We sell automation to small workshops and fit out our own showrooms, where customers watch an arm change its tools unaided.
We need a six-axis collaborative arm for sale and, for the showrooms, the same arm on an electric slide with tool changer, gripper and tool rack.

1. Volume: 4,000 arms a year, each with changer and gripper. Slide mounting, rack and sample tray: a few sets a year.
2. Payload 5 kg at the tool face; reach 850 mm from the base axis.
3. Every joint reaches 180°/s and turns a full turn either way.
4. Repeatability 0.05 mm.
5. Arm mass at most 25 kg, so that two people can mount it.
6. Supply 48 V DC, at most 570 W. The arm meets IP54.
7. If power fails at standstill, the loaded, outstretched arm sinks no more than 75 mm and then holds.
8. The arm measures force and torque at the tool in all six directions.
9. Tool face to ISO 9409-1-50-4-M6, with an eight-pin M8 socket beside it.
10. The base fits our pedestals: four M8 bolts and two 8 mm pins on a 132 mm circle.
11. Slide travel at least 500 mm, at 250 mm/s. Slide, rack and tray fit on a bench 1,400 mm long.
12. Tools change without hands, and stay on if the air fails. Each gets two air lines and eight electrical contacts.
13. The rack has places for three tools: your two-finger gripper, a bought three-finger gripper and a bought 200 x 100 mm suction gripper, which draws 90 L/min at 5 bar. House air is 6 bar.
14. The two-finger gripper takes workpieces up to 55 mm across and 0.5 kg.

The maker should have machining, sheet-metal, welding, electronics and assembly shops, and regular suppliers of plastics, rubber, castings, forgings, sintered parts, extrusions, springs, heat treatment, coatings and drive components.

# The design

**What the joints must carry**

The links are 425 and 392.2 mm, and the wrist adds 99.7 mm. With the tool pointing down, the outstretched arm reaches 917 mm from the shoulder, so 850 mm leaves room to work.

I count changer and gripper, about 1.5 kg, on top of the 5 kg. At the shoulder they ask 6.5 kg x 9.81 x 0.917 m = 58 Nm. The links add an estimated 60 Nm, which makes 118 Nm. Wrist 1 sees about 12 Nm with the load's centre at the tool face.

**Main choices**

| Question | Taken | Weighed against it | Why that loses |
|---|---|---|---|
| Gearing | strain wave, 101:1 | planetary | 3 arcmin of backlash is 0.8 mm at 917 mm; we are allowed 0.05 |
| Joint sizes | three large, three small | one size throughout | large wrists add about 60 Nm at the shoulder: 178 Nm against a 150 Nm peak |
| Brake | pin between three spokes on the motor shaft | friction disc | to hold 2.1 Nm at friction 0.3 and 25 mm radius, two faces need 140 N, which a magnet must pull off; the pin's spring gives 1.2 N |
| Air to the tool | hoses outside | hoses through the joints | two 6 mm hoses and one of 4 mm need a 12 mm hole; the wrist's wire tube has 8 mm |
| Tool lock | spring locks, air releases | air locks | the tool drops when the air fails |

**Torque, axis by axis**

| Axis | Needed | Motor through gear | Peak |
|---|---|---|---|
| Shoulder (base and elbow alike) | 118 Nm | 1.6 Nm x 101 x 0.8 = 129 Nm | 150 Nm |
| Wrist 1 (wrists 2 and 3 alike) | 12 Nm | 14 Nm, limited by the gear | 28 Nm |
| Slide | 32 kg to move | 360 N, or 11 m/s² | 1,000 N |

At 180°/s the motors turn at 3,030 rpm. Lifting 118 Nm at that speed takes 118 x 3.14 / 0.8 = 463 W before motor losses, so the controller must share the 570 W among the axes.

A crossed roller bearing, 110 mm outside in the large joints, carries each output. Its tilting rating must cover the 210 Nm at which the brake slips; the supplier has to confirm that.

**Stopping without power**

A 6 mm hardened roller rises between the spokes. Its guide, pressed into the end shield, takes the blow, so the solenoid feels none of it. The star sits on a 15° cone and slips under a hard push. At friction 0.1, 295 N x 0.1 x (15.2/sin 15° + 17) mm = 2.2 Nm, or 225 Nm at the output. A nut sets it to 210 Nm on the test stand.

The price is free travel. One spoke pitch is 120°/101 = 1.2°, and the clutch then slips another 1.5° while it stops the fall. With elbow and wrist added, the tool sinks about 60 mm.

**Links and seams**

The upper tube is 86 mm across with a 2.5 mm wall, the forearm 75 mm with the same wall. At 210 Nm they see 16 and 21 MPa; stiffness matters more than strength.

Links join by spigot and socket with eight radial screws. At 210 Nm each M4 of a 106 mm seam takes 210/(8 x 0.053) = 495 N in torsion, and up to twice that in bending. A rubber band covers the screws. Where the seam turns, the band's edge runs on a PTFE ring.

**Feeling the tool**

Four spokes in the tool flange carry eight strain-gauge bridges. They reach about 210 MPa at 28 Nm; 7075-T6 yields at about 500. A 0.3 mm gap closes at 49 Nm, or 368 MPa. Often repeated, 210 MPa would pass the alloy's fatigue strength of about 160 MPa, so the spokes' life must be worked out from the load cycles, and the spokes thickened if it falls short.

**Changing and gripping**

Six 6 mm balls lock the tool. A piston drives them out and holds them on a 6° taper, where 1.5 mm of travel either way makes good 0.16 mm of fit or wear. The spring gives 74 N locked and 128 N released; air on 439 mm² at 5 bar gives just under 220 N.

In the gripper a 16 mm piston is also a rack, and a pinion drives the second rack against it. The 100 N at 5 bar divides into 50 N a finger. At friction 0.2 that holds 20 N, against 4.9 N for 0.5 kg. Each finger moves 32 mm, so the gripper opens 64 mm.

Each of two forks runs right across the rack's top and has a dock at both ends: four places. Tools drop over two pins and must be lifted to leave.

**Pieces, materials and processes**

| Pieces | Material | Process, and what it asks |
|---|---|---|
| Joint housings, 24,000 a year | A380 | die-cast; 1.2° draft, 0.5 mm stock on machined faces |
| Elbow counterpart | A356 | gravity die-cast round a sand core, as its room turns a corner without draft |
| Base | 6061-T6 | forged as a ring, turned, milled |
| Tubes, output flanges, wire tubes, encoder hubs, tool housing | 6061-T6 | turned |
| Sensor flexure | 7075-T6 | turned, windows milled |
| Motor shafts | C45 | turned, seats ground |
| Brake hubs; toothed rings | brass; spring steel | turned; fine-blanked, hardened |
| Changer piston, lock ring | 100Cr6 | turned, hardened, ground |
| Changer master, tool plates | 6061-T6 | turned, milled; hard anodising is still missing from the model |
| Gripper body, fingers | 6061-T6 | milled, hard anodised; the body is drawn uncoated so far |
| Gripper racks, jaws; pinion | stainless 303; brass | turned or milled; hobbed |
| Caps, wire holders | PC-ABS, PA6 | injection moulded |
| Bands | NBR | pressed in a two-plate mould |
| Rack body; forks, strips, stops | DC01 and S235; stainless 304 | laser-cut, bent where needed: no tooling for a few sets |

Motors, gear sets, bearings, encoder discs, solenoids, slip ring, slide, chain, fittings and the two parked grippers are bought. The slide has a 16 x 10 ball screw, which turns at 1,500 rpm for 250 mm/s.

**Wires and hoses**

A 48 V pair and a data pair run from board to board through the wire tubes. In a wrist they twist over 105.5 mm, which is about 3,410° a metre at a full turn. A slip ring takes over at wrist 3.

The hoses come up the energy chain and along a conduit on the arm. They are held on every link, so no free span crosses more than one axis.

**Assembly and service**

1. Build each joint on its housing: stator, gear and bearing, shaft, end shield, output flange, brake, board, encoders.
2. From the base up, lead the wires through, push each spigot home, drive the screws and stretch the band over them.
3. Plug the boards, then close the caps.
4. Fit changer, gripper and hoses.

Under each cap the board can be reached with the arm standing. The robot cable unplugs at the base.

**Check against the brief**

| Need | Verdict |
|---|---|
| 1 Volume | processes chosen for it; not costed |
| 2 5 kg, 850 mm | reach met; 5 kg not yet shown with the load's centre at the tool face: 118 Nm needed with the tool pointing down and about 122 Nm with it swung out by 45°, against 129 Nm continuous, leave under a tenth on estimated link weights and gear efficiency. Weigh the links and measure a joint's lasting torque before release. Missed for 5 kg held out level in the fingers: wrist 1 then needs about 18 Nm against 14, and so a larger gear than the model has |
| 3 180°/s | not shown for the large joints: at 317 rad/s their motor generates 317 x 1.6/9.5 x √(2/3) = 44 V if its 9.5 A are rms, so its supplier must confirm what torque the last 4 V leave. The wrists, at 26 V, meet it at part torque while nobody is in the scanners' field, which reaches 2.9 m beyond the arm's reach, as the controller otherwise holds the joints to 45°/s; an arm sold alone gets there only once its user has added scanners; missed when the full load is lifted outstretched, or with all axes loaded at once. A cure takes more than 570 W and larger motors: may the supply grow, or are slower lifts enough? |
| 3 Full turn either way | missed at the elbow, where the links meet at about 165°, and at the shoulder on the bench, as the 425 mm upper arm turns only 266.5 mm above it. The other joints have the range, as long as the tool clears the arm. The controller therefore stops the elbow 150° either way from straight, where the middle of wrist 2 is still 392.2 x sin 30° = 196 mm from the upper arm's centre line. On the bench it stops the shoulder 100° either way from upright, where the elbow's axis is still 266.5 - 425 x sin 10° = 193 mm up. Each program must still keep forearm and tool off arm and bench, and the whole arm off the energy chain, which rises to 208 mm, and the rack, which rises to 317 mm. Full turns at elbow and shoulder would take a new arm layout: do you need them? |
| 4 Repeatability | to be tested |
| 5 25 kg | 20.6 kg estimated; to be weighed |
| 6 48 V, 570 W | met for the arm if its control box, which is not part of this design, limits the power; the slide has its own 200 W drive |
| 6 IP54 | to be tested, on the arm alone |
| 7 Sinking | about 60 mm worked out, or 66 mm with the tool swung out by 45°, against 75, if the clutch keeps its 210 Nm; to be tested, also warm and worn |
| 8 Six-direction sensing | provided; to be calibrated |
| 9, 10 Interfaces | met: four M6 on 50 mm, with an eight-pin M8 socket beside them; four M8 bolts and two 8 mm pins on 132 mm |
| 11 Slide | met: 566 mm travel against 500, 250 mm/s |
| 11 Bench | met: 1,253 mm from rack to tray end, against 1,400 |
| 12 Tool change | two air lines and eight contacts provided; changing without hands and holding without air to be tested |
| 13 Rack | met: four places |
| 13 Suction air | about 5.5 bar expected ahead of the changer and 5.1 behind it; to be tested |
| 14 Gripper | met: 64 mm against 55, fourfold grip |
| Collaborative use | open: the controller must limit the contact forces of arm and slide, which alone can push with 1,000 N; they are to be measured to ISO/TS 15066 |

**An arm that swings on without power**

If power fails at full speed, with the loaded arm outstretched and moving down, the shoulder clutch may slip by some 30°. A normal stop therefore brakes with the drives first. For a power failure, the controller holds all joints to 45°/s unless safety scanners find their field free, which costs time and floor space; the slip then shrinks to about (30 - 1.5)/16 + 1.5 = 3.3°, to be tested. Each showroom set gets two scanners, at opposite corners under the bench, wired to the control box. An arm sold alone stays at 45°/s until its user adds scanners.

The field must leave time to slow down. Slipping 28.5° from 180°/s at 210 - 118 = 92 Nm takes 0.32 s. With the tool swung out by 45°, the drives have only 150 - 122 = 28 Nm to spare and about 5% more inertia to slow, so they need 0.32 x 92/28 x 3/4 x 1.05 = 0.83 s to come down to 45°/s. With 0.2 s for scanner and controller, someone walking at 1.6 m/s comes 1.65 m nearer, and may stretch out an arm by 1.2 m. The field therefore reaches 2.9 m beyond the arm's reach, all along the slide; the slowing time is to be tested.

Scanners, speed limit and stops belong with the control box, outside the model, and must be in place before release. Nor does the model have the larger motors that full-speed lifts would take, or the new layout that full turns at elbow and shoulder would take.

**Weak spots still open**

- Near the ends of their turns, wrist wires and outside hoses are worked hard. Programs that stay there shorten their life; how many full turns they last must be found by test before release.
- If changer and gripper are counted within the 5 kg, about 3.5 kg is left for the workpiece.

design.py (build123d, millimetres) builds the pieces and their assembly, and ends with product, the parts list, where each made piece names the folder of its shop programs. Part 1 of 5:

FILE: design.py
"""Six-axis collaborative arm (5 kg, 850 mm) on an electric slide, with tool changer, gripper and tool rack."""

import math
from dataclasses import dataclass, replace
from functools import cache
from itertools import accumulate

from build123d import *


# ---------------------------------------------------------------- axes and links
BASE_FACE = 104  # above the deck
SHOULDER_HEIGHT, UPPER_ARM, FOREARM = 162.5, 425, 392.2
SHOULDER_OFFSET, ELBOW_OFFSET, WRIST_1_OFFSET, WRIST_2_OFFSET, TOOL_OFFSET = 137.8, 131.2, 126.7, 99.7, 99.6
AXES = ("base", "shoulder", "elbow", "wrist 1", "wrist 2", "wrist 3")
POSE, ZERO, TURN = (55, 155, -53, 192, -90, 215), (90, 270, -180, 90, -180, 0), 360  # each axis turns once round either way from its zero
RATIO = 101

# ---------------------------------------------------------------- fits and threads
PITCH = {2: 0.4, 2.5: 0.45, 3: 0.5, 4: 0.7, 5: 0.8, 6: 1, 8: 1.25}
CLEAR = {2: 2.4, 2.5: 2.9, 3: 3.4, 4: 4.5, 5: 5.5, 6: 6.6, 8: 9}
HEAD = {2: 3.8, 2.5: 4.5, 3: 5.5, 4: 7, 5: 8.5, 6: 10, 8: 13}  # ISO 4762
KEY = {2: 1.5, 2.5: 2, 3: 2.5, 4: 3, 5: 4, 6: 5, 8: 6}
SLIP, BOND, TIGHT, K5 = 0.02, 0.025, 0.035, 0.006  # on the radius: pilots, bonded seats, press fits, ground bearing seats and dowels
CLOSE = 0.012  # on the radius: pilots that keep a gear or an encoder true
LEAD = 0.4  # lead-in chamfers
STOCK, DRAFT = 0.5, math.tan(math.radians(1.2))  # castings
SEAM_GAP, SEAM_PLAY, SEAM_SCREWS = 0.2, 0.035, 8
BAND_OUT, BAND_LAP, BAND_STRETCH = 1.3, 0.9, 0.0148
WEAR_WIDE, WEAR_THICK, WEAR_GRIP = 1.3, 1, 0.04


@dataclass(frozen=True)
class Seam:
    """A screwed connection: a spigot in a socket, with radial countersunk screws under a rubber band."""

    lip: float  # radius under the band
    bore: float  # radius of the socket
    depth: float
    screw: int
    screw_length: int
    screw_head: float  # ISO 14581
    screw_at: float  # from the seam


LARGE_SEAM = Seam(lip=56.8, bore=53, depth=11.5, screw=4, screw_length=10, screw_head=8.4, screw_at=6)
ELBOW_SEAM = replace(LARGE_SEAM, lip=48.8, bore=45)
SMALL_SEAM = Seam(lip=37.5, bore=34.5, depth=7, screw=3, screw_length=8, screw_head=5.5, screw_at=3.8)

# ---------------------------------------------------------------- joint modules
FLOOR, HUB_LIP = -27, 1.5  # motor side of the bulkhead; the lip behind the front bearing
RIM_SLANT, CAP_WALL, BEAD_OUT, BEAD_HIGH = 23, 2, 1.6, 3.2
FOAM, FOAM_FITTED = 2, 1.35
PORT_STEP, PORT_LEDGE, RIB = 0.3, 1, 6
# Heights above the motor can's top, the same in both sizes
SHIELD, BEARING_TOP, WAVE_SPRING, SHIELD_TOP = 3, 3, 0.7, 5
RING_AT, CLUTCH_RING, CONE_TOP, CONE_ANGLE, CLUTCH_SHIM, CLUTCH_SPRING, CLUTCH_FREE = 12, 1.5, 13.7, 15, 1, 2.3, 4.1
CLUTCH_NUT, NUT_PITCH, NUT_RANGE, NUT_FLAT, SHANK_FOOT = 2.5, 0.75, 0.7, 1.5, 5.2
RING_TOP, SPRING_AT = RING_AT + CLUTCH_RING, RING_AT - CLUTCH_SHIM - CLUTCH_SPRING
SHAFT_FLAT, HUB_SCREW_AT, HUB_SCREW_ANGLE = 0.6, 15.3, 205
TEETH, RING_RIM, TOOTH_ROOT, TOOTH_TIP, TOOTH_REACH, RING_LAND = 3, 3, 5, 2.4, 0.5, 0.08
PIN_D, PIN_LONG, PIN_STROKE, PIN_PLAY, PIN_TOP = 6, 8, 2.5, 0.03, RING_AT - 0.5
GUIDE_D, GUIDE_SPIGOT, GUIDE_FOOT, PIN_SPRING_AT, PIN_FOOT = 9, 8, -1.3, -0.5, PIN_TOP - PIN_LONG
PIN_SPRING, PIN_POCKET, GUIDE_VENT = (0.3, 4, 6, 8.5), 4.2, 2  # wire, outside, coils, free length: 0.5 N braked, 1.2 N released
PLATE_AT, PLATE, SPACER, BOARD = 18, 2, 3, 1.6
BOARD_AT = PLATE_AT + PLATE + SPACER
BOARD_TOP = BOARD_AT + BOARD
SHAFT_TOP, TUBE_BEARING, DISC_HIGH, READ_HEAD, READ_GAP, TUBE_TOP, TUBE_MOUTH = 16.8, 4, 1.5, 0.9, 0.4, 34.4, 2
MOTOR_DISC_AT, OUTPUT_DISC_AT = BOARD_AT - READ_HEAD - READ_GAP - DISC_HIGH, BOARD_TOP + READ_HEAD + READ_GAP
TUBE_BEARING_AT = MOTOR_DISC_AT + DISC_HIGH - TUBE_BEARING
COLLAR_AT, COLLAR_TOP, SLIT, COLLAR_SCREW, COLLAR_SEAT, COLLAR_ANGLE = 29.2, 35.2, 0.8, (2.6, 3.5), 4.2, 86
HOLDER_AT, HOLDER_FOOT, HOLDER_PEG, HOLDER_WALL, EYE_AT, EYE_HIGH = 35.8, 21, 2.2, 1.8, 46, 3.6
SOLENOID_D, SOLENOID_LONG, SOLENOID_NOSE, NOSE_LONG, PLUNGER_D, PLUNGER_OFF, POLE_AT = 11, 16, 6, 3, 2, 2, 4
SOLENOID_ANGLE, LEAD_ANGLE, NOTCH_DEEP, GROMMET_IN, GEAR_PILOT = 240, 115, 7.5, 5, 2


@dataclass(frozen=True)
class Module:
    """One size of joint. Z is its axis, from the output to the cap; the side port points along X. Round sizes are radii."""

    name: str
    seam: Seam
    radius: float
    wall: float
    out: float  # from the port's axis to the output seam
    port: float  # from the joint's axis to the port's seam
    blend: float
    rim: float  # height of the slanted rim on the axis
    crown: tuple  # the cap's sections: radius, height on the axis, slant
    posts: tuple  # the cap's screws: angle, length of the standoff
    post_circle: float
    screw: int  # from here on
    gear_screws: int
    flange_screws: int
    gear: float
    gear_circle: float
    race: float
    spline: float
    spline_circle: float
    cup: float
    seal: float
    web: float
    spline_wide: float
    hat: float
    bulkhead: float
    bearing: tuple  # bore, outside, width, inner ring's shoulder
    stator: float
    stator_bore: float
    stack: tuple
    end_turns: float
    can: float
    deck: float
    tube: float
    clutch: float
    pin_circle: float
    disc: tuple  # an encoder disc's bore, the middle between its two tracks, and its rim
    board: float
    pad: tuple  # the gap pad's circle, angle, width and length
    bundle: float
    grommet: float

    face = property(lambda m: -m.out - m.seam.depth)
    spline_foot = property(lambda m: m.face + m.web)
    spline_top = property(lambda m: m.spline_foot + m.spline_wide)
    front_bearing = property(lambda m: m.bulkhead + HUB_LIP)
    rear_bearing = property(lambda m: m.deck + BEARING_TOP - m.bearing[2])
    journal = property(lambda m: m.bearing[0] - 0.5)
    rotor_seat = property(lambda m: m.bearing[0] + 1.25)
    shank = property(lambda m: m.bearing[0] + 2.5)
    nut = property(lambda m: m.clutch + 0.5)
    solenoid_circle = property(lambda m: m.pin_circle + PLUNGER_OFF)
    collar = property(lambda m: m.disc[0] + 2.5)
    eye = property(lambda m: m.tube - 0.5)
    tube_bearing = property(lambda m: (m.tube, m.disc[0], TUBE_BEARING, m.tube + 1.1))
    lead_circle = property(lambda m: m.stator - 4)
    top = property(lambda m: m.rim + m.radius * math.tan(math.radians(RIM_SLANT)))

    def gear_holes(self, z=0):
        return circle_of(self.gear_circle, self.gear_screws, z, 30)

    def flange_holes(self, z=0):
        return circle_of(self.spline_circle, self.flange_screws, z)


LARGE = Module(
    "Large", LARGE_SEAM, radius=58, wall=3, out=63.4, port=74.4, blend=4, rim=35,
    crown=((58.6, 37.4, 23), (58.1, 43, 20.5), (57.3, 49, 17), (55.7, 55.2, 13), (52.5, 61, 9.5), (47, 65.2, 7.5), (38, 67.6, 7), (23, 69.3, 7), (8, 70, 7)),
    posts=((45, 30), (-45, 30), (135, 18), (-135, 18)), post_circle=50, screw=4, gear_screws=12, flange_screws=16,
    gear=55, gear_circle=49, race=44, spline=42.5, spline_circle=38, cup=32, seal=50, web=7.5, spline_wide=10.5, hat=3, bulkhead=-32,
    bearing=(12.5, 18.5, 7, 14.4), stator=38, stator_bore=23, stack=(-22, 2), end_turns=4, can=41, deck=8, tube=7.5,
    clutch=19, pin_circle=27, disc=(10.5, 13.5, 17.25), board=53.8, pad=(31, 180, 10, 24), bundle=2.2, grommet=2.2)
SMALL = Module(
    "Small", SMALL_SEAM, radius=38.5, wall=2.8, out=53.5, port=46.2, blend=4, rim=23,
    crown=((39.1, 25.4, 23), (38.6, 33, 18), (37.7, 42, 11), (36.2, 49.5, 5), (32.5, 54.6, 1.5), (26, 56.9, 0.6), (16, 58, 0.5), (6, 58.4, 0.5)),
    posts=((60, 25), (-60, 25), (180, 25)), post_circle=31, screw=3, gear_screws=6, flange_screws=8,
    gear=35, gear_circle=31, race=26.5, spline=25, spline_circle=22, cup=18, seal=31, web=6, spline_wide=6.5, hat=2.5, bulkhead=-30.5,
    bearing=(7.5, 12, 5, 8.95), stator=25, stator_bore=15, stack=(-20.5, -6.5), end_turns=3.5, can=27.3, deck=0, tube=5,
    clutch=13, pin_circle=19.25, disc=(7.5, 11.25, 15), board=34.8, pad=(21, 150, 10, 18), bundle=1.3, grommet=1.5)
LONG_NECK = replace(SMALL, port=WRIST_1_OFFSET - SMALL.out)
MODULES = (LARGE, LARGE, LARGE, SMALL, SMALL, SMALL)
PANEL_WIDE, PANEL_TOP = 17, 26  # raised field on the small cap's deep side
SLIP_RING_D, SLIP_RING_LONG = 6.5, 14

# ---------------------------------------------------------------- base and tubes
BASE_HIGH = SHOULDER_HEIGHT - LARGE.out
BASE_R, BASE_SKIRT, BASE_BOLT_CIRCLE, BASE_HOLE, BASE_PIN = 75.5, 16, 66, 8.5, 8
RECESS_FLOOR, RECESS_ROOT, RECESS_ROUND, RECESS_ANGLE, BOLT_SEAT = 20, 58.5, 11, 120, 12
BASE_MOUTH, BASE_LEDGE, COVER_R, COVER_AT, COVER, COVER_CIRCLE = 42, 12, 52, 4.5, 2, 47
INLET_AT, INLET_FACE, INLET_THREAD, INLET_SEAT, INLET_IN, INLET_OUT, CABLE_D = 34, 66, 16, 24, 10, 18, 8
PLUG_THREAD, PLUG_ELBOW, PLUG_TAIL = 17, 36, 38
UPPER_R, FOREARM_R, TUBE_WALL, FLARE_LAND, FLARE_ROUND = 43, 37.5, 2.5, 2, 8
UPPER_TUBE = UPPER_ARM - 2 * LARGE.port
ELBOW_PORT, ELBOW_NECK, ELBOW_WALL = 73, ELBOW_OFFSET - LARGE.out, 6
FOREARM_TUBE = FOREARM - ELBOW_PORT - SMALL.port
SPIGOT_WALL, END_COLLAR, END_RING_LAP, END_RING_SEAT, END_PIN, END_PIN_AT = 7, 0.8, 38, 35.4, 4, 31

# ---------------------------------------------------------------- tool flange: ISO 9409-1-50-4-M6; heights above the tool face
ISO_RIM, ISO_CIRCLE, ISO_RECESS, ISO_DEEP, ISO_PIN, ISO_THREAD, ISO_SINK = 31.5, 25, 15.75, 6.5, 6, 9, 7
TOOL_LONG, TOOL_R, TOOL_BORE = TOOL_OFFSET - SMALL.out, 38, 34.7
FLANGE_SEAL, FLEXURE_AT, OVERLOAD_GAP, LEDGE_AT, LEDGE_TOP, LEDGE_BORE = 8.8, 17, 0.3, 23, 26.6, 27
SENSOR_HUB, HUB_CIRCLE, GAUGE_CIRCLE, GAUGE, RIM_CIRCLE, SPOKE, TOOL_BOARD_R = 12.5, 8.5, 15.5, 4, 30, 6, 33.2
LEAF_AT, LEAF, LEAF_SLOT = 23.3, 1.2, (25, 2.5)
SOCKET_AT, SOCKET_FACE, SOCKET_OUT = 32.5, 37.3, 8

# ---------------------------------------------------------------- tool changer and gripper; heights below the tool face
LID, MASTER, NOSE, PLATE_HIGH, NECK_HIGH = 4, 25, 41, 28, 47
CYLINDER_R, CYLINDER_FOOT, ROD_R, NOSE_R, LID_SPIGOT, PISTON_TOP, PISTON_HIGH, COLLAR_R, ROD_SEAL = 14, 22, 7.5, 12, 3, 15, 4.5, 9, 31
PISTON_R, PISTON_ROD = CYLINDER_R - 0.04, ROD_R - 0.03
BALL, BALLS, BALL_AT, LOCK_R, LOCK_AT, LOCK_HIGH, SPRING_FOOT, MASTER_SEAT = 6, 6, 35.5, 16, 3, 8, 33, 12.5
FLAT, PORT_AT, AIR_X, AIR_Y, AIR_D, TIE_BOLT, TIE_SEAT, SPARE_PORT_ANGLE = 29, 20.5, -21, 8.5, 3, 21.5, 18, 25
LOCK_SPRING, SPRING_POCKET, SPRING_SEAT = (1.6, 10.5, 11.5, 41.5), 11, 1  # wire, outside, coils, free length: 74 N locked, 128 N released
TAKE_UP, TAPER, DWELL, RAMP, TIP_R, LOCK_SLOPE = 1.5, 6, 1.5, 30, 5.9, 45
RELEASE, SPRING_FITTED = PISTON_TOP - TAKE_UP - LID - LID_SPIGOT, SPRING_FOOT - TAKE_UP + SPRING_SEAT
BALL_PLAY, BALL_LIP, BALL_MOUTH, VENT, LOCK_SWITCH, SWITCH_PITCH, LOCK_SWITCH_AT, LOCK_SWITCH_ANGLE = 0.04, 11.6, 5.6, 2.5, (5, 25), 0.5, 19, 22
CLOCK_CIRCLE, CLOCK_ANGLE, CLOCK_PIN, CLOCK_BUSH, PORT_SEAT = 22, 115, (4, 6.5, 7), (7, 6), (6, 2.5)
DOCK_FLAT, GROOVE_AT, GROOVE_WIDE, DOCK_PINS, DOCK_PIN, DOCK_PIN_HIGH, DOCK_PIN_HOLE = 24.5, 6, 8, 60, 4, 4, 4.5
CONTACTS, CONTACT_SCREWS, CONTACT_SCREW_AT, PAD_SUNK = (26, 11, 15), 16, 11, 0.5
TOOL_LINE, RELEASE_LINE, TOOL_PORT_AT, SPARE_SINK = (6, 5, 2.5, 10, 17), (4, 3, 1.2, 7.6, 14), 16.5, 9  # a line's hose; its fitting's thread, bore, body and length
NECK_R, NECK_BORE, JUNCTION, JUNCTION_AT, JUNCTION_SCREWS, SENSOR_CABLE = 30, 14, (12, 40, 7), (-3, 22), 32, 2.6
GRIP_WIDE, GRIP_LONG, GRIP_HIGH, GRIP_END, GASKET = 51, 134, 29, 3, 0.8
BORE_X, BORE_AT, BORE_R, GALLERY_AT, GALLERY_D = 12.5, 11.5, 8, 4, 4.5
RACK_LONG, RACK_SEAL, RACK_PIN, STROKE = 100, 46, 8, 32
GEAR_MODULE, PINION_TEETH, PINION_FOOT, PINION_ROOM, RACK_GAPS, BACKLASH = 0.7, 18, 16, 15, 19, 0.1
PINION_BORE, PINION_SEAT, JAW_PLAY, MAGNET_AT, JAW_SWITCH, SWITCH_X = 3.1, 9, 0.05, 30, (24, 6, 4), -8.5
SLOT_AT, SLOT_HIGH, SLOT_WIDE, SLOT_NECK, JAW_LONG, JAW_PIN, JAW_FOOT = 21.5, 4, 20, 12, 44, 6, 31
CARRIER, CARRIER_ENDS, FINGER_STEP, FINGER_SCREWS = (20, 22), (-34, 40), 14, (26.5, 34)  # wide and high; from the jaw's pin
FINGER_FACE, FINGER_THICK, FINGER_HIGH, FINGER_ROUND, PADDLE_AT = STROKE / 2 - RACK_PIN + 0.2, 10, 50, 4.2, 28
END_SCREWS = ((-2, -4.7), (-21, -18.7), (21, -18.7))

# ---------------------------------------------------------------- slide, chain and conduit
SLIDE_WIDE, SLIDE_HIGH, SLIDE_FROM, SLIDE_TO, SLIDE_END, MOTOR_BOX = 120, 62, -136, 600, 12, (75, 84)
SCREW_AT, SCREW_D, SCREW_LEAD, RAIL_X, RAIL, SLIDE_FLOOR = 38, 16, 10, 34, (15, 12), 6
LIMIT_SWITCH, LIMIT_SWITCH_AT = (8, 28, 5), -92
CARRIAGE, ADAPTER, ADAPTER_BOLTS = 170, 15, (110, 140)
ADAPTER_WIDE = 156
CHAIN_WIDE, CHAIN_HIGH, CHAIN_PITCH, CHAIN_CHEEK, CHAIN_EYE, CHAIN_PIN, CHAIN_BAR, SEPARATOR = 44, 22, 35, 4, 8.5, 6, (10, 2), 2
CHAIN_START, CHAIN_LINKS, LOWER_LINKS, BEND_LINKS, CHAIN_SLOPE, LINK_RANGE = -95, 25, 10.5, 9, 15, (-0.5, 33)  # the upper run slopes down to the carriage
CHAIN_STEP = 2 * CHAIN_PITCH  # the travel that rolls it on by one link
ENTRY, ENTRY_Y, ENTRY_SCREWS, ENTRY_THREAD, ENTRY_TONGUE = (44, 72, 22), -182, 48, (17, 33), 6
ANCHOR_EAR, LANE, HOSES_D, WRAPPED_D = (8, 16, 4), 9, 11.4, 13
BRACKET_Y, BRACKET_LONG, BRACKET_SHEET, BRACKET_SCREWS, SHELF_LONG = 15, 56, 3, 40, 22
BRACKET_WIDE = CHAIN_WIDE + 2 * BRACKET_SHEET
CHAIN_X, CLAMP_AT, CLAMP_LONG = -(ADAPTER_WIDE + BRACKET_WIDE) / 2, 15, 10
ANCHOR_Y = CHAIN_START - CLAMP_AT
CONDUIT_R, CONDUIT_OFF, SADDLE_PLAY, STRAP_WIDE, STRAP_THICK, UPPER_STRAPS, FOREARM_STRAPS = 13.5, 37, 0.07, 18, 2.5, (116, 322), (119, 313)
HOLDER_TURNS, SWIVEL = (0, 5, -14, 0), (0, 85, -90, -10)  # of the four holders round their tubes, and of their rings
CLIP_WALL, EYE_OFF, EYE_LONG, CLIP_STEM, SADDLE = 1.5, 12, 10, 9, (26, 20, 2)
NECK_CLIP_AT, NECK_CLIP_ANGLE = 13, 45
TIE_PRONGS, TIE_PRONG = 8, (2.5, 3.5, 9)


@dataclass(frozen=True)
class Clip:
    """A hose clip on a round housing: where its saddle sits, and how its eye is set."""

    radius: float
    angle: float
    seat: float
    eye_at: float
    turn: float
    tip: float

    eye = property(lambda c: Pos(c.radius + EYE_OFF, 0, c.eye_at) * Rot(c.turn, c.tip, 0))


# One on each link, so that no span of the air hoses crosses more than one axis
HOSE_CLIPS = {"Base": Clip(LARGE.radius, 81, -45, -45, 155, -24), "Shoulder": Clip(LARGE.radius, 159, -35, -35, -60, 0),
              "Wrist 1": Clip(SMALL.radius, 110, 1, 13, 141, -17), "Wrist 2": Clip(SMALL.radius, 234, -33, -33, -5, 12), "Tool": Clip(TOOL_R, 143, 19, 19, -95, -20)}

# ---------------------------------------------------------------- tool rack and samples
RACK_AT, RACK_WIDE, RACK_DEEP, RACK_HIGH, RACK_FOOT, RACK_EAR, RACK_EAR_INSET = (17, -364), 170, 276, 253, 6, 15, 5
RACK_BOLTS = (140, 246)
SHEET, LID_SKIRT, LID_SCREWS, LID_SCREW_AT, LID_PLAY, CLINCH_HOLE = 2, 25, 110, 10, 0.5, 4.22
SIGN_HALF, SIGN_EAVE, SIGN_PITCH, GABLE_SCREW_AT = 72, 17, 32, 8.5
FORK_SHEET, FORK_WIDE, FORK_TIP, FORK_SCREW, FORK_SCREWS, FORK_RAIL = 1.5, 98, 236, 78, 56, (9, 14)
DOCK_X, DOCK_Y, DOCK_STOP, STOP_SCREWS = 203, 77, (30, 50, 3), (152, 30)
SIGN_LONG = 2 * (DOCK_Y + SHEET) + FORK_WIDE
STRIP_X, STRIP_WIDE, CORNER_SCREWS = 83.5, 22, 262
FORK_STEP = (130, 175)
VACUUM, VACUUM_PORTS = (200, 100, 15), ((10, -75, -8), (32, -66, -8))
VACUUM_FITTING, ROUND_FITTING, ROUND_PORTS = 10, 6, ((40, -5, 98), (232, -24, -75))  # on the round gripper: angle, height, turn
ROUND_CORE, ROUND_FOOT, ROUND_JAW, ROUND_JAW_AT, ROUND_JAW_ANGLE = 29.5, 103, 13, 93, -50
ROUND_BORE, ROUND_ROD, ROUND_PISTON, ROUND_STROKE, WEDGE, WEDGE_PIN, JAW_RIB = 20, 8, (60, 72), 4, (23, 4, 88, 99), (15, 96, 3), (12, 17, 4)
TRAY, TRAY_AT, SAMPLE_AT, SAMPLE_PITCH, SAMPLE_R = (305, 905, 8), (-342, 288), (-392, 145), (142, 175), 32
STANDS, BALL_STAND, SAMPLE_BALL = ((23, 30), (17, 31)), (26, 27), 42.7  # across the top, and high
DISH, FRAME, FRAME_AT, FRAME_PITCH, FRAME_RIM, FRAME_FLOOR = (86, 100, 30), (82, 165, 11), (-333, -54), 165, 3, 3

UP, DOWN = (Align.CENTER, Align.CENTER, Align.MIN), (Align.CENTER, Align.CENTER, Align.MAX)
CUT = Mode.SUBTRACT


# ================================================================ sketches and holes that many pieces use
def profile(*points, on=Plane.XZ):
    """A closed outline. A third number breaks that corner: by a chamfer, or by a radius if it is negative."""
    with BuildSketch() as sketch:
        Polygon(*[p[:2] for p in points], align=None)
        for x, y, size in (p for p in points if len(p) == 3):
            corner = sketch.vertices().sort_by_distance((x, y, 0))[0]
            chamfer(corner, size) if size > 0 else fillet(corner, -size)
    return on * sketch.sketch


def annulus(inner, outer, foot, top, edge=0):
    """The half section of a ring or disc, with its edges broken."""
    corners = ((inner, foot), (outer, foot), (outer, top), (inner, top))
    return profile(*[(r, z, edge) if edge and r else (r, z) for r, z in corners])


def polar(radius, angle, z=0):
    return Rot(0, 0, angle) * Pos(radius, 0, z)


def circle_of(radius, count, z=0, start=None):
    """Evenly spaced places; without a start angle they straddle the X axis."""
    return [polar(radius, (180 / count if start is None else start) + 360 * k / count, z) for k in range(count)]


def facing(point, normal):
    return Plane(point, z_dir=normal).location


def point_of(d):
    """Length of a 140 degree drill's point."""
    return d / 2 / math.tan(math.radians(70))


@cache
def drilled(d, depth):
    with BuildPart() as hole:
        revolve(profile((0, 0.5), (d / 2, 0.5), (d / 2, -depth), (0, -depth - point_of(d))), Axis.Z)
    return hole.part


@cache
def tapped(d, depth, fine=None):
    """A blind thread, coarse or of a fine pitch, with its core hole two pitches deeper."""
    pitch = fine or PITCH[d]
    with BuildPart() as hole:
        add(drilled(d - pitch, depth + 2 * pitch))
        revolve(annulus(0, d / 2, -depth, 0.5), Axis.Z)
    return hole.part


@cache
def make_ring(inner, outer, foot, top, edge=0):
    with BuildPart() as ring:
        revolve(annulus(inner, outer, foot, top, edge), Axis.Z)
    return ring.part


def seam_holes(seam, radius):
    """The radial screws of a seam at z = 0 whose socket lies below; each place's Z points outward."""
    return [place * Rot(0, 90, 0) for place in circle_of(radius, SEAM_SCREWS, -seam.screw_at)]


@cache
def socket_cut(seam):
    """What is machined off to make a socket: end face, bore with its lead-in, seat for the band, countersunk holes."""
    sink, hole = seam.screw_head / 2 + 0.2, CLEAR[seam.screw] / 2
    with BuildPart() as cut:
        revolve(profile((0, -seam.depth), (seam.bore, -seam.depth), (seam.bore, -SEAM_GAP, LEAD), (seam.lip, -SEAM_GAP), (seam.lip, -seam.depth),
                        (seam.lip + 10, -seam.depth), (seam.lip + 10, 5), (0, 5)), Axis.Z)
        with BuildPart(mode=Mode.PRIVATE) as countersink:
            revolve(profile((0, 0.1), (sink + 0.1, 0.1), (hole, hole - sink), (hole, -6), (0, -6)), Axis.Z)
        with Locations(seam_holes(seam, seam.lip)):
            add(countersink.part)
    return cut.part


# ================================================================ joint: housing and cap
def slanted(z, slant=RIM_SLANT):
    return Plane(Pos(0, 0, z) * Rot(0, -slant, 0))


def oval(radius, z, slant=RIM_SLANT):
    """A slanted section that is round when seen along the joint's axis."""
    with BuildSketch(slanted(z, slant)) as sketch:
        Ellipse(radius / math.cos(math.radians(slant)), radius)
    return sketch.sketch


def port_seam(m):
    return Pos(m.port, 0, 0) * Rot(0, 90, 0)


def posts(m, z=0):
    return [polar(m.post_circle, angle, z) for angle, _ in m.posts]


def shell_bore(m, z):
    return m.radius - m.wall - (m.top - z) * DRAFT


@cache
def housing_skin(m):
    """Two barrels that meet in a blended mitre, with stock on the output and port faces."""
    with BuildPart() as skin:
        Cylinder(m.radius, 4 * m.radius, rotation=(0, 0, 180))
        with Locations(Rot(0, 90, 0)):
            Cylinder(m.radius - PORT_STEP, 3 * m.radius, align=UP)
        fillet([e for e in skin.edges() if e.geom_type not in (GeomType.LINE, GeomType.CIRCLE)], m.blend)
        split(bisect_by=slanted(m.rim), keep=Keep.BOTTOM)
        split(bisect_by=Plane.XY.offset(-m.out - STOCK), keep=Keep.TOP)
        split(bisect_by=Plane.YZ.offset(m.port - SEAM_GAP + STOCK), keep=Keep.BOTTOM)
    return skin.part


@cache
def motor_room(m):
    """Cored from the cap's end: bearing hub, motor can, the wire space round it, and the ribs that carry the standoffs."""
    seat, hub, top, foot = m.bearing[1], m.front_bearing + m.bearing[2], m.deck + STOCK, m.bulkhead - STOCK
    with BuildPart() as room:
        revolve(profile((0, foot), (seat - 1.5, foot), (seat - 1.3, m.front_bearing + STOCK), (seat - 0.6, m.front_bearing + STOCK), (seat - 0.3, hub),
                        (seat + 2.4, hub), (seat + 2.7, FLOOR, -1), (m.stator - 1.4, FLOOR, -1), (m.stator - 1, m.stack[0] + STOCK),
                        (m.stator - 0.3, top), (m.can, top), (m.can + 0.7, FLOOR), (shell_bore(m, FLOOR), FLOOR),
                        (shell_bore(m, m.top + 5), m.top + 5), (0, m.top + 5)), Axis.Z)
        for reach, z in ((m.radius, m.deck - 0.3), (m.post_circle + RIB / 2, top)):
            with BuildSketch(Plane.XY.offset(FLOOR)):
                with Locations(posts(m)), Locations((m.can - 1 - m.post_circle, 0)):
                    Rectangle(reach - m.can + 1.5, RIB + 1, align=(Align.MIN, Align.CENTER))
            extrude(amount=z - FLOOR, taper=1.2, mode=CUT)
    return room.part


@cache
def gear_room(m):
    with BuildPart() as room:
        revolve(profile((0, -m.out - 2), (m.gear - 0.25, -m.out - 2), (m.gear - 1, m.bulkhead - STOCK, -1), (0, m.bulkhead - STOCK)), Axis.Z)
    return room.part


@cache
def port_room(m):
    """Cored from the port: it opens into the wire space above the bulkhead."""
    bore, ledge = m.seam.bore, m.port - m.seam.depth + STOCK
    with BuildPart() as room:
        revolve(profile((0, 0), (0, bore - PORT_LEDGE - ledge * DRAFT), (ledge, bore - PORT_LEDGE), (m.port + 2, bore - 0.3), (m.port + 2, 0)), Axis.X)
        revolve(profile((0, -m.out), (m.radius, -m.out), (m.radius, FLOOR - 0.4), (shell_bore(m, FLOOR), FLOOR), (shell_bore(m, m.top), m.top), (0, m.top)), Axis.Z, mode=CUT)
    return room.part


@cache
def make_housing(m):
    step, seat = m.seam.lip - WEAR_THICK, m.bearing[1]
    with BuildPart() as housing:
        add(housing_skin(m))
        for room in (motor_room(m), gear_room(m), port_room(m)):
            add(room, mode=CUT)
        # Output end: gear seat and the step for the wear ring
        revolve(profile((0, m.bulkhead), (m.gear, m.bulkhead), (m.gear, -m.out, 0.3), (step, -m.out), (step, -m.out + WEAR_WIDE),
                        (step + 10, -m.out + WEAR_WIDE), (step + 10, -m.out - 2), (0, -m.out - 2)), Axis.Z, mode=CUT)
        # Cap end: bearing seat, stator seat and the face for the end shield
        revolve(profile((0, m.front_bearing), (seat, m.front_bearing), (seat, m.stack[0]), (m.stator, m.stack[0]), (m.stator, m.deck, LEAD),
                        (m.post_circle + 3.5, m.deck), (m.post_circle + 3.5, m.deck + 1), (0, m.deck + 1)), Axis.Z, mode=CUT)
        with Locations(port_seam(m)):
            add(socket_cut(m.seam), mode=CUT)
        with Locations(m.gear_holes(m.bulkhead)):
            Cylinder(CLEAR[m.screw] / 2, FLOOR - m.bulkhead + 1, align=UP, mode=CUT)
        with Locations(posts(m, m.deck)):
            add(tapped(3, 6), mode=CUT)
    return housing.part


def cap_screws(m):
    """Where the heads of the cap's screws bear."""
    return [polar(m.post_circle, angle, m.deck + BOARD_TOP + length + CAP_WALL) for angle, length in m.posts]


def cap_foot(m):
    return m.rim + FOAM_FITTED / math.cos(math.radians(RIM_SLANT))


def crown_sections(m, wall=0, count=24):
    """The cap's sections at even steps along a curve through its rows; with a wall, those of its inside."""
    curve = Edge.make_spline([Vector(radius, z, slant / 10) for radius, z, slant in m.crown])
    steps = [(curve @ (k / count), curve % (k / count)) for k in range(count + 1)]
    if wall:
        steps.insert(0, (steps[0][0] - steps[0][1] * curve.length / count, steps[0][1]))
    return [oval(p.X - wall * way.Y, p.Y + wall * way.X, 10 * p.Z) for p, way in steps]


@cache
def cap_skin(m):
    radius, foot = m.crown[0][0], cap_foot(m)
    with BuildPart() as skin:
        loft(crown_sections(m))
        loft([oval(m.radius + BEAD_OUT, foot), oval(m.radius + BEAD_OUT - 0.12, foot + BEAD_HIGH), oval(m.radius - 4, foot + 2 * BEAD_HIGH)], ruled=True)
        if m.name == "Small":
            spread = math.degrees(PANEL_WIDE / radius)
            field = profile((radius - 1.2, 11), (radius + 0.6, 11), (radius + 0.3, PANEL_TOP), (radius - 1.2, PANEL_TOP + 0.5))
            revolve(field.rotate(Axis.Z, 180 - spread / 2), Axis.Z, spread)
    return skin.part


@cache
def cap_room(m):
    """The inside of the cap, less the bosses that rest on the standoffs."""
    with BuildPart() as room:
        loft(crown_sections(m, CAP_WALL))
        with Locations(cap_screws(m)), Locations((0, 0, -CAP_WALL)):
            Cone(4.6, 5, 14, align=UP, mode=CUT)
    return room.part


@cache
def cap_pocket():
    with BuildPart() as pocket:
        revolve(profile((0, -CAP_WALL), (1.65, -CAP_WALL), (1.7, 0), (3.2, 0), (3.6, 12), (0, 12)), Axis.Z)
    return pocket.part


@cache
def make_cap(m):
    with BuildPart() as cap:
        add(cap_skin(m))
        add(cap_room(m), mode=CUT)
        with Locations(cap_screws(m)):
            add(cap_pocket(), mode=CUT)
    return cap.part


def gasket_outline(m):
    stretch = 1 / math.cos(math.radians(RIM_SLANT))
    with BuildSketch() as sketch:
        Ellipse((m.radius + 0.5) * stretch, m.radius + 0.5)
        Ellipse((m.radius - 2.7) * stretch, m.radius - 2.7, mode=CUT)
    return sketch.sketch


@cache
def make_gasket(m):
    with BuildPart() as gasket:  # closed-cell foam, squeezed by a third
        extrude(gasket_outline(m), FOAM)
    return gasket.part


def make_band(seam):
    """Moulded smaller than its seat, and drawn unstretched."""
    return make_ring(round(seam.lip * (1 - BAND_STRETCH), 1), seam.lip + BAND_OUT, -seam.depth + 0.1, BAND_LAP)


def make_wear_ring(m):
    return make_ring(m.seam.lip - WEAR_THICK - WEAR_GRIP, m.seam.lip - 0.05, -m.out - 0.1, -m.out + WEAR_WIDE)


# ================================================================ joint: gear and output
@cache
def make_flexspline(m):
    """The silk hat: a thin cup, its diaphragm and its flange."""
    with BuildPart() as hat:
        revolve(profile((m.cup - 0.5, m.spline_foot + 0.5), (m.cup, m.spline_foot + 0.5), (m.cup, m.bulkhead - 1.5), (m.race, m.bulkhead - 1.5), (m.race, m.bulkhead - m.hat),
                        (m.gear - SLIP, m.bulkhead - m.hat), (m.gear - SLIP, m.bulkhead, LEAD), (m.race, m.bulkhead), (m.race, m.bulkhead - 1), (m.cup - 0.5, m.bulkhead - 1)), Axis.Z)
        with Locations(m.gear_holes(m.bulkhead)):
            Hole(CLEAR[m.screw] / 2)
    return hat.part


@cache
def make_circular_spline(m):
    with BuildPart() as spline:
        revolve(annulus(m.cup + 0.2, m.spline - CLOSE, m.spline_foot, m.spline_top, 0.3), Axis.Z)
        with Locations(m.flange_holes(m.spline_foot)):
            Hole(CLEAR[m.screw] / 2)
    return spline.part


@cache
def make_wave_generator(m):
    """The oval cam in its thin ball bearing; its D-bore sits on the shaft's flat."""
    with BuildPart() as cam:
        with BuildSketch(Plane.XY.offset(m.spline_foot + 1)):
            Ellipse(m.cup - 0.6, m.cup - 1.2)
            Circle(m.journal, mode=CUT)
            with Locations(polar(m.journal - SHAFT_FLAT + 0.05, HUB_SCREW_ANGLE)):
                Rectangle(1, m.journal, align=(Align.MIN, Align.CENTER))
        extrude(amount=m.spline_wide - 1)
        for z in (m.spline_foot + 1, m.spline_top - 1):
            revolve(annulus(0.75 * m.cup, 0.87 * m.cup, z, z + 1), Axis.Z, mode=CUT)
    return cam.part


def roller_track(m):
    """Height of the crossed rollers, and half their diagonal."""
    return (m.spline_top + GEAR_PILOT + m.bulkhead - m.hat) / 2, m.screw * 0.6


@cache
def make_roller_outer(m):
    (z, half), bore, foot, top = roller_track(m), m.race + 0.2, m.spline_top + GEAR_PILOT + 0.3, m.bulkhead - m.hat
    with BuildPart() as ring:
        revolve(profile((bore, foot), (m.gear - SLIP, foot), (m.gear - SLIP, top, LEAD), (bore, top),
                        (bore, z + half - 0.2), (m.race + half, z), (bore, z - half + 0.2)), Axis.Z)
        with Locations(m.gear_holes(top)):
            Cylinder(m.screw / 2, 2 * m.screw + 1.5, align=DOWN, mode=CUT)
    return ring.part


@cache
def make_roller_inner(m):
    """The inner ring, with the row of rollers as a ridge. Its ground pilot has the circular spline's diameter."""
    (z, half), rim, top = roller_track(m), m.race - 0.2, m.bulkhead - m.hat - 0.5
    pilot, step = m.spline - CLOSE, m.spline_top + GEAR_PILOT
    with BuildPart() as ring:
        revolve(profile((m.cup + 1, m.spline_top), (pilot, m.spline_top, 0.2), (pilot, step), (rim, step),
                        (rim, z - half - 0.1), (m.race + half - 0.1, z), (rim, z + half + 0.1), (rim, top), (m.cup + 1, top)), Axis.Z)
        with Locations(m.flange_holes(m.spline_top)):
            Cylinder(m.screw / 2, 8.5, align=UP, mode=CUT)
    return ring.part


@cache
def make_lip_seal(m):
    # Drawn as it is fitted; free, its lip and its rim stand 0.3 proud of their seats
    foot = -m.out + 0.5
    with BuildPart() as seal:
        revolve(profile((m.seal + 0.8, foot), (m.gear, foot), (m.gear, foot + 4), (m.gear - 1.2, foot + 4), (m.gear - 1.2, foot + 1.2),
                        (m.seal + 1.6, foot + 1.2), (m.seal + 1, foot + 3.6), (m.seal, foot + 3)), Axis.Z)
    return seal.part


@cache
def make_output_flange(m):
    """One bore takes the circular spline and the bearing's pilot, and so centres the one on the other."""
    spigot, top = m.seam.bore - SEAM_PLAY, m.spline_top + GEAR_PILOT - 0.2
    with BuildPart() as flange:
        revolve(profile((m.tube, m.face + 1.5), (m.tube + 2.2, m.face + 1.5), (m.tube + 2.2, m.face), (spigot, m.face, LEAD), (spigot, -m.out - SEAM_GAP), (m.seal, -m.out - SEAM_GAP, -0.4),
                        (m.seal, top, 0.8), (m.spline, top, LEAD), (m.spline, m.spline_foot), (m.tube, m.spline_foot)), Axis.Z)
        with Locations(m.flange_holes(m.face)):
            Cylinder(CLEAR[m.screw] / 2, m.web, align=UP, mode=CUT)
            Cylinder(m.screw, m.screw + 0.2, align=UP, mode=CUT)
        with Locations((0, 0, -m.out)), Locations(seam_holes(m.seam, spigot)):
            add(tapped(m.seam.screw, m.seam.screw_length - 2), mode=CUT)
    return flange.part


@cache
def make_wire_tube(m):
    """Turns with the output: it keeps the wires off the motor shaft, and lets them out over a bell mouth. Its far end runs in a sealed bearing and seats the output encoder."""
    bore, top = m.tube - 1, m.deck + TUBE_TOP
    with BuildPart() as tube:
        revolve(profile((bore, m.face, -TUBE_MOUTH), (m.tube + 2, m.face), (m.tube + 2, m.face + 1.5), (m.tube - CLOSE, m.face + 1.5), (m.tube - CLOSE, top, 0.3), (bore, top)), Axis.Z)
    return tube.part


# ================================================================ joint: motor
@cache
def make_stator(m):
    foot, top = m.stack
    coil = m.stator - m.stator_bore - 3.5
    with BuildPart() as stator:
        revolve(annulus(m.stator_bore, m.stator - BOND, foot, top), Axis.Z)
        with Locations(circle_of(m.stator_bore + 1 + coil / 2, 12, (foot + top) / 2, LEAD_ANGLE)):
            Box(coil, m.stator_bore * 0.48, top - foot + 2 * m.end_turns)
    return stator.part


@cache
def make_rotor(m):
    foot, top = m.stack
    with BuildPart() as rotor:
        revolve(annulus(m.rotor_seat + BOND, m.stator_bore - 0.5, foot, top, 0.3), Axis.Z)
        with Locations(circle_of(m.stator_bore - 0.5, 10, foot)):  # gaps between the magnets
            Box(4, 1, top - foot, align=UP, mode=CUT)
    return rotor.part


def shaft_seats(m):
    """Radius, foot and top of the ground seats: wave generator, front bearing, rear bearing, brake hub."""
    seat, end, rear = m.bearing[0] + K5, m.journal - BOND / 2, m.deck + BEARING_TOP - 0.3
    return (end, m.spline_foot + 1, m.spline_top), (seat, m.spline_top, m.front_bearing + m.bearing[2]), (seat, m.rear_bearing, rear), (end, rear, m.deck + SHAFT_TOP)


def shaft_flats(m):
    return (m.spline_foot + 1, m.spline_top), (m.deck + HUB_SCREW_AT - 3, m.deck + HUB_SCREW_AT + 3)


@cache
def shaft_blank(m, stock=0):
    (end, foot, _), (seat, _, front), _, (_, rear, top) = shaft_seats(m)
    bore, end, seat, collar = m.tube + 0.5, end + stock, seat + stock, m.stack[1] + 1.2
    with BuildPart() as blank:
        revolve(profile((bore, foot), (end, foot, LEAD + stock), (end, m.spline_top), (seat, m.spline_top, 0.2 + stock), (seat, front), (m.rotor_seat, front, 0.3), (m.rotor_seat, m.stack[1]),
                        (m.rotor_seat + 1.5, m.stack[1]), (m.rotor_seat + 1.5, collar), (m.rotor_seat, collar), (m.rotor_seat, m.rear_bearing),
                        (seat, m.rear_bearing), (seat, rear, 0.2 + stock), (end, rear), (end, top, LEAD + stock), (bore, top)), Axis.Z)
    return blank.part


@cache
def make_motor_shaft(m):
    with BuildPart() as shaft:
        add(shaft_blank(m))
        for foot, top in shaft_flats(m):
            with Locations((m.journal - SHAFT_FLAT, 0, foot)):
                Box(2, m.journal, top - foot, align=(Align.MIN, Align.CENTER, Align.MIN), mode=CUT)
    return shaft.part


def ball_row(bearing, play):
    _, _, wide, shoulder = bearing
    return annulus(shoulder - 1, shoulder + 0.5 + play, wide / 3 - play, 2 * wide / 3 + play)


@cache
def make_bearing_inner(bearing):
    """The inner ring, with the row of balls as a ridge."""
    bore, _, wide, shoulder = bearing
    with BuildPart() as ring:
        add(make_ring(bore, shoulder, 0, wide, 0.2))
        revolve(ball_row(bearing, 0), Axis.Z)
    return ring.part


@cache
def make_bearing_outer(bearing):
    _, outside, wide, shoulder = bearing
    with BuildPart() as ring:
        add(make_ring(shoulder + 0.2, outside, 0, wide, 0.3))
        revolve(ball_row(bearing, 0.02), Axis.Z, mode=CUT)
    return ring.part


def make_wave_spring(m):
    return make_ring(m.bearing[1] - 2, m.bearing[1] - 0.3, 0, WAVE_SPRING)  # 1.6 high when free; drawn flat, as fitted


def shield_outline(m):
    with BuildSketch() as sketch:
        Circle(m.can)
        with Locations(posts(m)), Locations((-6, 0)):
            SlotCenterToCenter(12, 6.6)
        with Locations(polar(m.lead_circle + 6, LEAD_ANGLE)):  # way for the motor's leads
            SlotCenterToCenter(12, 9, mode=CUT)
        corners = [v for v in sketch.vertices() if abs(math.hypot(v.X, v.Y) - m.can) < 0.01]
        fillet([v for v in corners if min(abs((p.inverse() * Pos(v)).position.Y) for p in posts(m)) < 3.4], 3.2)
    return sketch.sketch


@cache
def shield_blank(m):
    seat, rim, spring = m.bearing[1] + K5, m.post_circle + 3.5, BEARING_TOP + WAVE_SPRING
    foot, boss = BEARING_TOP - m.bearing[2] - 0.3, m.pin_circle + GUIDE_D / 2 + 2
    with BuildPart() as blank:
        revolve(profile((seat, foot, 0.3), (seat + 2.5, foot), (seat + 2.5, -1.5), (m.stator - SLIP, -1.5, LEAD), (m.stator - SLIP, 0), (rim, 0), (rim, SHIELD),
                        (boss, SHIELD), (boss, SHIELD_TOP, LEAD), (seat - 2, SHIELD_TOP), (seat - 2, spring), (seat, spring)), Axis.Z)
    return blank.part


@cache
def make_end_shield(m):
    with BuildPart() as shield:
        add(shield_blank(m))
        extrude(shield_outline(m), 10, both=True, mode=Mode.INTERSECT)
        with Locations(posts(m)):
            Hole(CLEAR[3] / 2)
        with Locations(polar(m.pin_circle, SOLENOID_ANGLE)):  # seat of the brake pin's guide
            Hole(GUIDE_SPIGOT / 2)
    return shield.part


# ================================================================ joint: brake, encoders and board
def cone_at(m, z):
    return m.shank + (z - RING_AT) * math.tan(math.radians(CONE_ANGLE))


def hub_screw(m, out=0):
    """Where the brake hub's set screw bears on the shaft's flat; Z points outward."""
    return polar(m.journal - SHAFT_FLAT + out, HUB_SCREW_ANGLE, HUB_SCREW_AT) * Rot(0, 90, 0)


def encoder_screw(m):
    """Where the head of the encoder hub's clamp screw bears; Z points outward. With it undone, hub and board lift off."""
    return facing((m.tube + COLLAR_SCREW[0], COLLAR_SCREW[1], (COLLAR_AT + COLLAR_TOP) / 2), (0, 1, 0))


@cache
def make_brake_hub(m):
    """The slip clutch's cone, over a fine thread for its nut. In its head a sealed bearing steadies the wire tube, keeps the gear's grease in, and centres the motor's encoder disc."""
    neck, head, seat, lip = m.bearing[3] - 0.2, cone_at(m, CONE_TOP), m.disc[0] + K5, SHAFT_TOP + 0.2
    with BuildPart() as hub:
        revolve(profile((m.journal, BEARING_TOP, 0.3), (neck, BEARING_TOP), (neck, SHANK_FOOT), (m.shank, SHANK_FOOT, 0.5), (m.shank, RING_AT), (head, CONE_TOP), (head, MOTOR_DISC_AT, 0.3),
                        (seat, MOTOR_DISC_AT, 0.3), (seat, TUBE_BEARING_AT), (seat - 0.9, TUBE_BEARING_AT), (seat - 0.9, lip), (m.journal, lip)), Axis.Z)
        with Locations(hub_screw(m)):
            Cylinder(1.5, 6, align=UP, mode=CUT)
    return hub.part


def teeth_outline(m):
    rim, tip = m.shank + RING_RIM, m.pin_circle + TOOTH_REACH
    with BuildSketch() as sketch:
        Circle(rim)
        with Locations(circle_of(0, TEETH, 0, SOLENOID_ANGLE + 180 / TEETH)):
            add(profile((rim - 1, -TOOTH_ROOT / 2), (tip, -TOOTH_TIP / 2, -0.75), (tip, TOOTH_TIP / 2, -0.75), (rim - 1, TOOTH_ROOT / 2), on=Plane.XY))
        fillet([v for v in sketch.vertices() if abs(math.hypot(v.X, v.Y) - rim) < 0.01 and abs(v.Y) > 0.01], 3)
    return sketch.sketch


def ring_cone(m):
    """The toothed ring's ground bore: a land that clears the hub's thread, and the cone."""
    land = m.shank + RING_LAND
    return [(land, RING_AT), (land, RING_AT + RING_LAND / math.tan(math.radians(CONE_ANGLE))), (cone_at(m, RING_TOP), RING_TOP)]


@cache
def make_toothed_ring(m):
    """A light star of spring steel. At top speed it brings 0.08 J to the pin (small: 0.03 J), which a spoke takes up at under 750 N and 1200 MPa."""
    with BuildPart() as ring:
        extrude(Pos(0, 0, RING_AT) * teeth_outline(m), CLUTCH_RING)
        revolve(profile((0, RING_AT), *ring_cone(m), (0, RING_TOP)), Axis.Z, mode=CUT)
    return ring.part


def make_clutch_spring(m):
    """Presses the toothed ring onto its cone, as hard as the nut under it is set."""
    return make_ring(m.shank + 0.5, m.clutch, 0, CLUTCH_SPRING)  # drawn flat, as fitted


def make_clutch_shim(m):
    return make_ring(m.shank + 0.1, 1.4 * m.shank, 0, CLUTCH_SHIM)  # DIN 988


@cache
def nut_blank(m, core=0):
    foot = SPRING_AT - CLUTCH_NUT
    with BuildPart() as blank:
        revolve(profile((m.shank - core, foot), (m.nut, foot), (m.nut, SPRING_AT, 0.2), (m.shank - core, SPRING_AT, 0.2)), Axis.Z)
    return blank.part


@cache
def make_clutch_nut(m):
    """Sets the slip torque on the test stand; then it is locked with a wicking threadlocker."""
    with BuildPart() as nut:
        add(nut_blank(m))
        Box(2 * (m.nut - NUT_FLAT), 2 * m.nut, 2 * RING_AT, mode=Mode.INTERSECT)
    return nut.part


@cache
def make_pin_guide():
    """Pressed into the end shield. It backs the pin to within 0.5 mm of the star, and takes the blow at 100 MPa; the solenoid feels none of it."""
    bore, spigot, floor = PIN_D / 2 + PIN_PLAY, GUIDE_SPIGOT / 2 + SLIP, PIN_FOOT - 0.3
    with BuildPart() as guide:
        revolve(profile((GUIDE_VENT / 2, GUIDE_FOOT), (spigot, GUIDE_FOOT, LEAD), (spigot, SHIELD_TOP), (GUIDE_D / 2, SHIELD_TOP), (GUIDE_D / 2, PIN_TOP, 0.3), (bore, PIN_TOP, 0.3), (bore, floor),
                        (PIN_POCKET / 2, floor), (PIN_POCKET / 2, PIN_SPRING_AT), (GUIDE_VENT / 2, PIN_SPRING_AT)), Axis.Z)
    return guide.part


def make_brake_pin():
    """A hardened roller, drawn held down, as under power. Without power its spring lifts it between the star's spokes."""
    return make_ring(0, PIN_D / 2, PIN_FOOT, PIN_TOP, 0.3)


def make_brake_spring():
    return make_ring(PIN_SPRING[1] / 2 - PIN_SPRING[0], PIN_SPRING[1] / 2, 0, PIN_FOOT - PIN_SPRING_AT)  # the room that its coils take


@cache
def make_solenoid():
    """Tubular push solenoid. Its nose screws into the heat plate, whose top is z = 0."""
    bore = PLUNGER_D / 2 + 0.04
    with BuildPart() as case:
        revolve(profile((bore, -NOSE_LONG), (SOLENOID_NOSE / 2, -NOSE_LONG), (SOLENOID_NOSE / 2, 0), (SOLENOID_D / 2, 0), (SOLENOID_D / 2, SOLENOID_LONG, 0.5), (0, SOLENOID_LONG),
                        (0, SOLENOID_LONG - 1), (2.6, SOLENOID_LONG - 1), (2.6, POLE_AT), (bore, POLE_AT)), Axis.Z)
    return case.part

@cache
def make_plunger():
    """Drawn out, as under power. Its rod passes outside the star's tips and bears on the pin's rim."""
    tip, top = PIN_TOP - PLATE_AT - PLATE, SOLENOID_LONG - 1 - PIN_STROKE
    with BuildPart() as plunger:
        revolve(profile((0, tip), (PLUNGER_D / 2, tip, 0.2), (PLUNGER_D / 2, POLE_AT), (2.5, POLE_AT), (2.5, top), (0, top)), Axis.Z)
    return plunger.part


def notched_disc(m, bore, *notches):
    """The outline that board and heat plate share, with a way for the motor's leads."""
    with BuildSketch() as sketch:
        Circle(m.board)
        for angle, wide in ((LEAD_ANGLE, 9), *notches):
            with Locations(polar(m.board, angle)):
                RectangleRounded(2 * NOTCH_DEEP, wide, 3, mode=CUT)
        Circle(bore, mode=CUT)
        with Locations(posts(m)):
            Circle(1.6, mode=CUT)
    return sketch.sketch


@cache
def make_heat_plate(m):
    with BuildPart() as plate:
        extrude(notched_disc(m, m.disc[2] + 0.75), PLATE)
        with Locations(polar(m.solenoid_circle, SOLENOID_ANGLE)):
            Hole(SOLENOID_NOSE / 2)
        with Locations((m.board - GROMMET_IN, 0)):  # open to the rim: the plugs pass beside the plate, and their wires are laid in
            Hole(m.grommet + 1)
            Box(2 * GROMMET_IN, 2 * m.grommet, PLATE, align=(Align.MIN, Align.CENTER, Align.MIN), mode=CUT)
    return plate.part


@cache
def make_grommet(bore, seat):
    """Slit, so that it goes round the wires once their plugs are through; then it is pressed into the heat plate or the wire holder."""
    with BuildPart() as grommet:
        add(make_ring(bore, seat + 1, -1, PLATE + 1, 0.4))
        add(make_ring(seat + TIGHT, seat + 1, 0, PLATE), mode=CUT)
        Box(seat + 2, 0.2, 4 * PLATE, align=(Align.MAX, Align.CENTER, Align.CENTER), mode=CUT)
    return grommet.part


@cache
def make_gap_pad(m):
    """Leads the heat of the bridge transistors, under the board, into the plate."""
    with BuildPart() as pad:
        Box(*m.pad[2:], 2.5, align=UP)  # squeezed to 2
    return pad.part


@cache
def make_joint_board(m):
    with BuildPart() as board:
        extrude(notched_disc(m, m.tube + 1, (0, 14)), BOARD)
        with Locations(polar(m.solenoid_circle, SOLENOID_ANGLE)):
            Hole(SOLENOID_D / 2 + 0.5)
        with Locations((0, HOLDER_FOOT), (0, -HOLDER_FOOT)):
            Hole(HOLDER_PEG / 2)
    return board.part


def make_encoder_disc(m):
    """Two tracks, of 32 and 31 pole pairs, on a steel carrier. Such fine poles reach only their own read head."""
    return make_ring(m.disc[0] + K5, m.disc[2], 0, DISC_HIGH, 0.15)


@cache
def encoder_hub_blank(m):
    seat, ledge, lip = m.disc[0] - K5, OUTPUT_DISC_AT + DISC_HIGH, m.tube - 1
    with BuildPart() as blank:
        revolve(profile((m.tube, OUTPUT_DISC_AT, 0.3), (seat, OUTPUT_DISC_AT, 0.3), (seat, ledge), (m.collar, ledge), (m.collar, COLLAR_TOP),
                        (lip, COLLAR_TOP), (lip, TUBE_TOP), (m.tube, TUBE_TOP)), Axis.Z)
    return blank.part


def collar_seat(m):
    """The notch that takes the head of the collar's screw."""
    with BuildSketch(Plane(encoder_screw(m).position, x_dir=(1, 0, 0), z_dir=(0, 1, 0))) as sketch:
        with Locations((COLLAR_SEAT / 2, 0)):
            SlotCenterToCenter(COLLAR_SEAT, COLLAR_SEAT)
    return sketch.sketch


@cache
def make_encoder_hub(m):
    """Its lip stops on the wire tube's end, which sets the read gap. Its slit collar clamps the tube; a cross slit keeps the disc's seat round."""
    with BuildPart() as hub:
        add(encoder_hub_blank(m))
        with Locations((0, 0, COLLAR_AT)):
            Box(m.collar, 2 * m.collar, SLIT, align=(Align.MIN, Align.CENTER, Align.MAX), mode=CUT)
            Box(m.collar, SLIT, COLLAR_TOP - COLLAR_AT, align=(Align.MIN, Align.CENTER, Align.MIN), mode=CUT)
        extrude(collar_seat(m), m.collar, mode=CUT)
        with Locations(encoder_screw(m)):
            Cylinder(CLEAR[2] / 2, COLLAR_SCREW[1], align=DOWN, mode=CUT)
            Hole(1)
    return hub.part


@cache
def holder_bridge():
    """Stands over the encoder, on two pegs that are bonded into the board."""
    with BuildPart() as bridge:
        with BuildSketch(Plane.XY.offset(HOLDER_AT)):
            SlotCenterToCenter(2 * HOLDER_FOOT, 5, rotation=90)
        extrude(amount=HOLDER_WALL, taper=2)
        with Locations((0, HOLDER_FOOT, BOARD_TOP), (0, -HOLDER_FOOT, BOARD_TOP)):
            Cone(1.5, 1.7, HOLDER_AT - BOARD_TOP, align=UP)
            Cylinder(HOLDER_PEG / 2 - 2 * BOND, 2.2, align=DOWN)
    return bridge.part
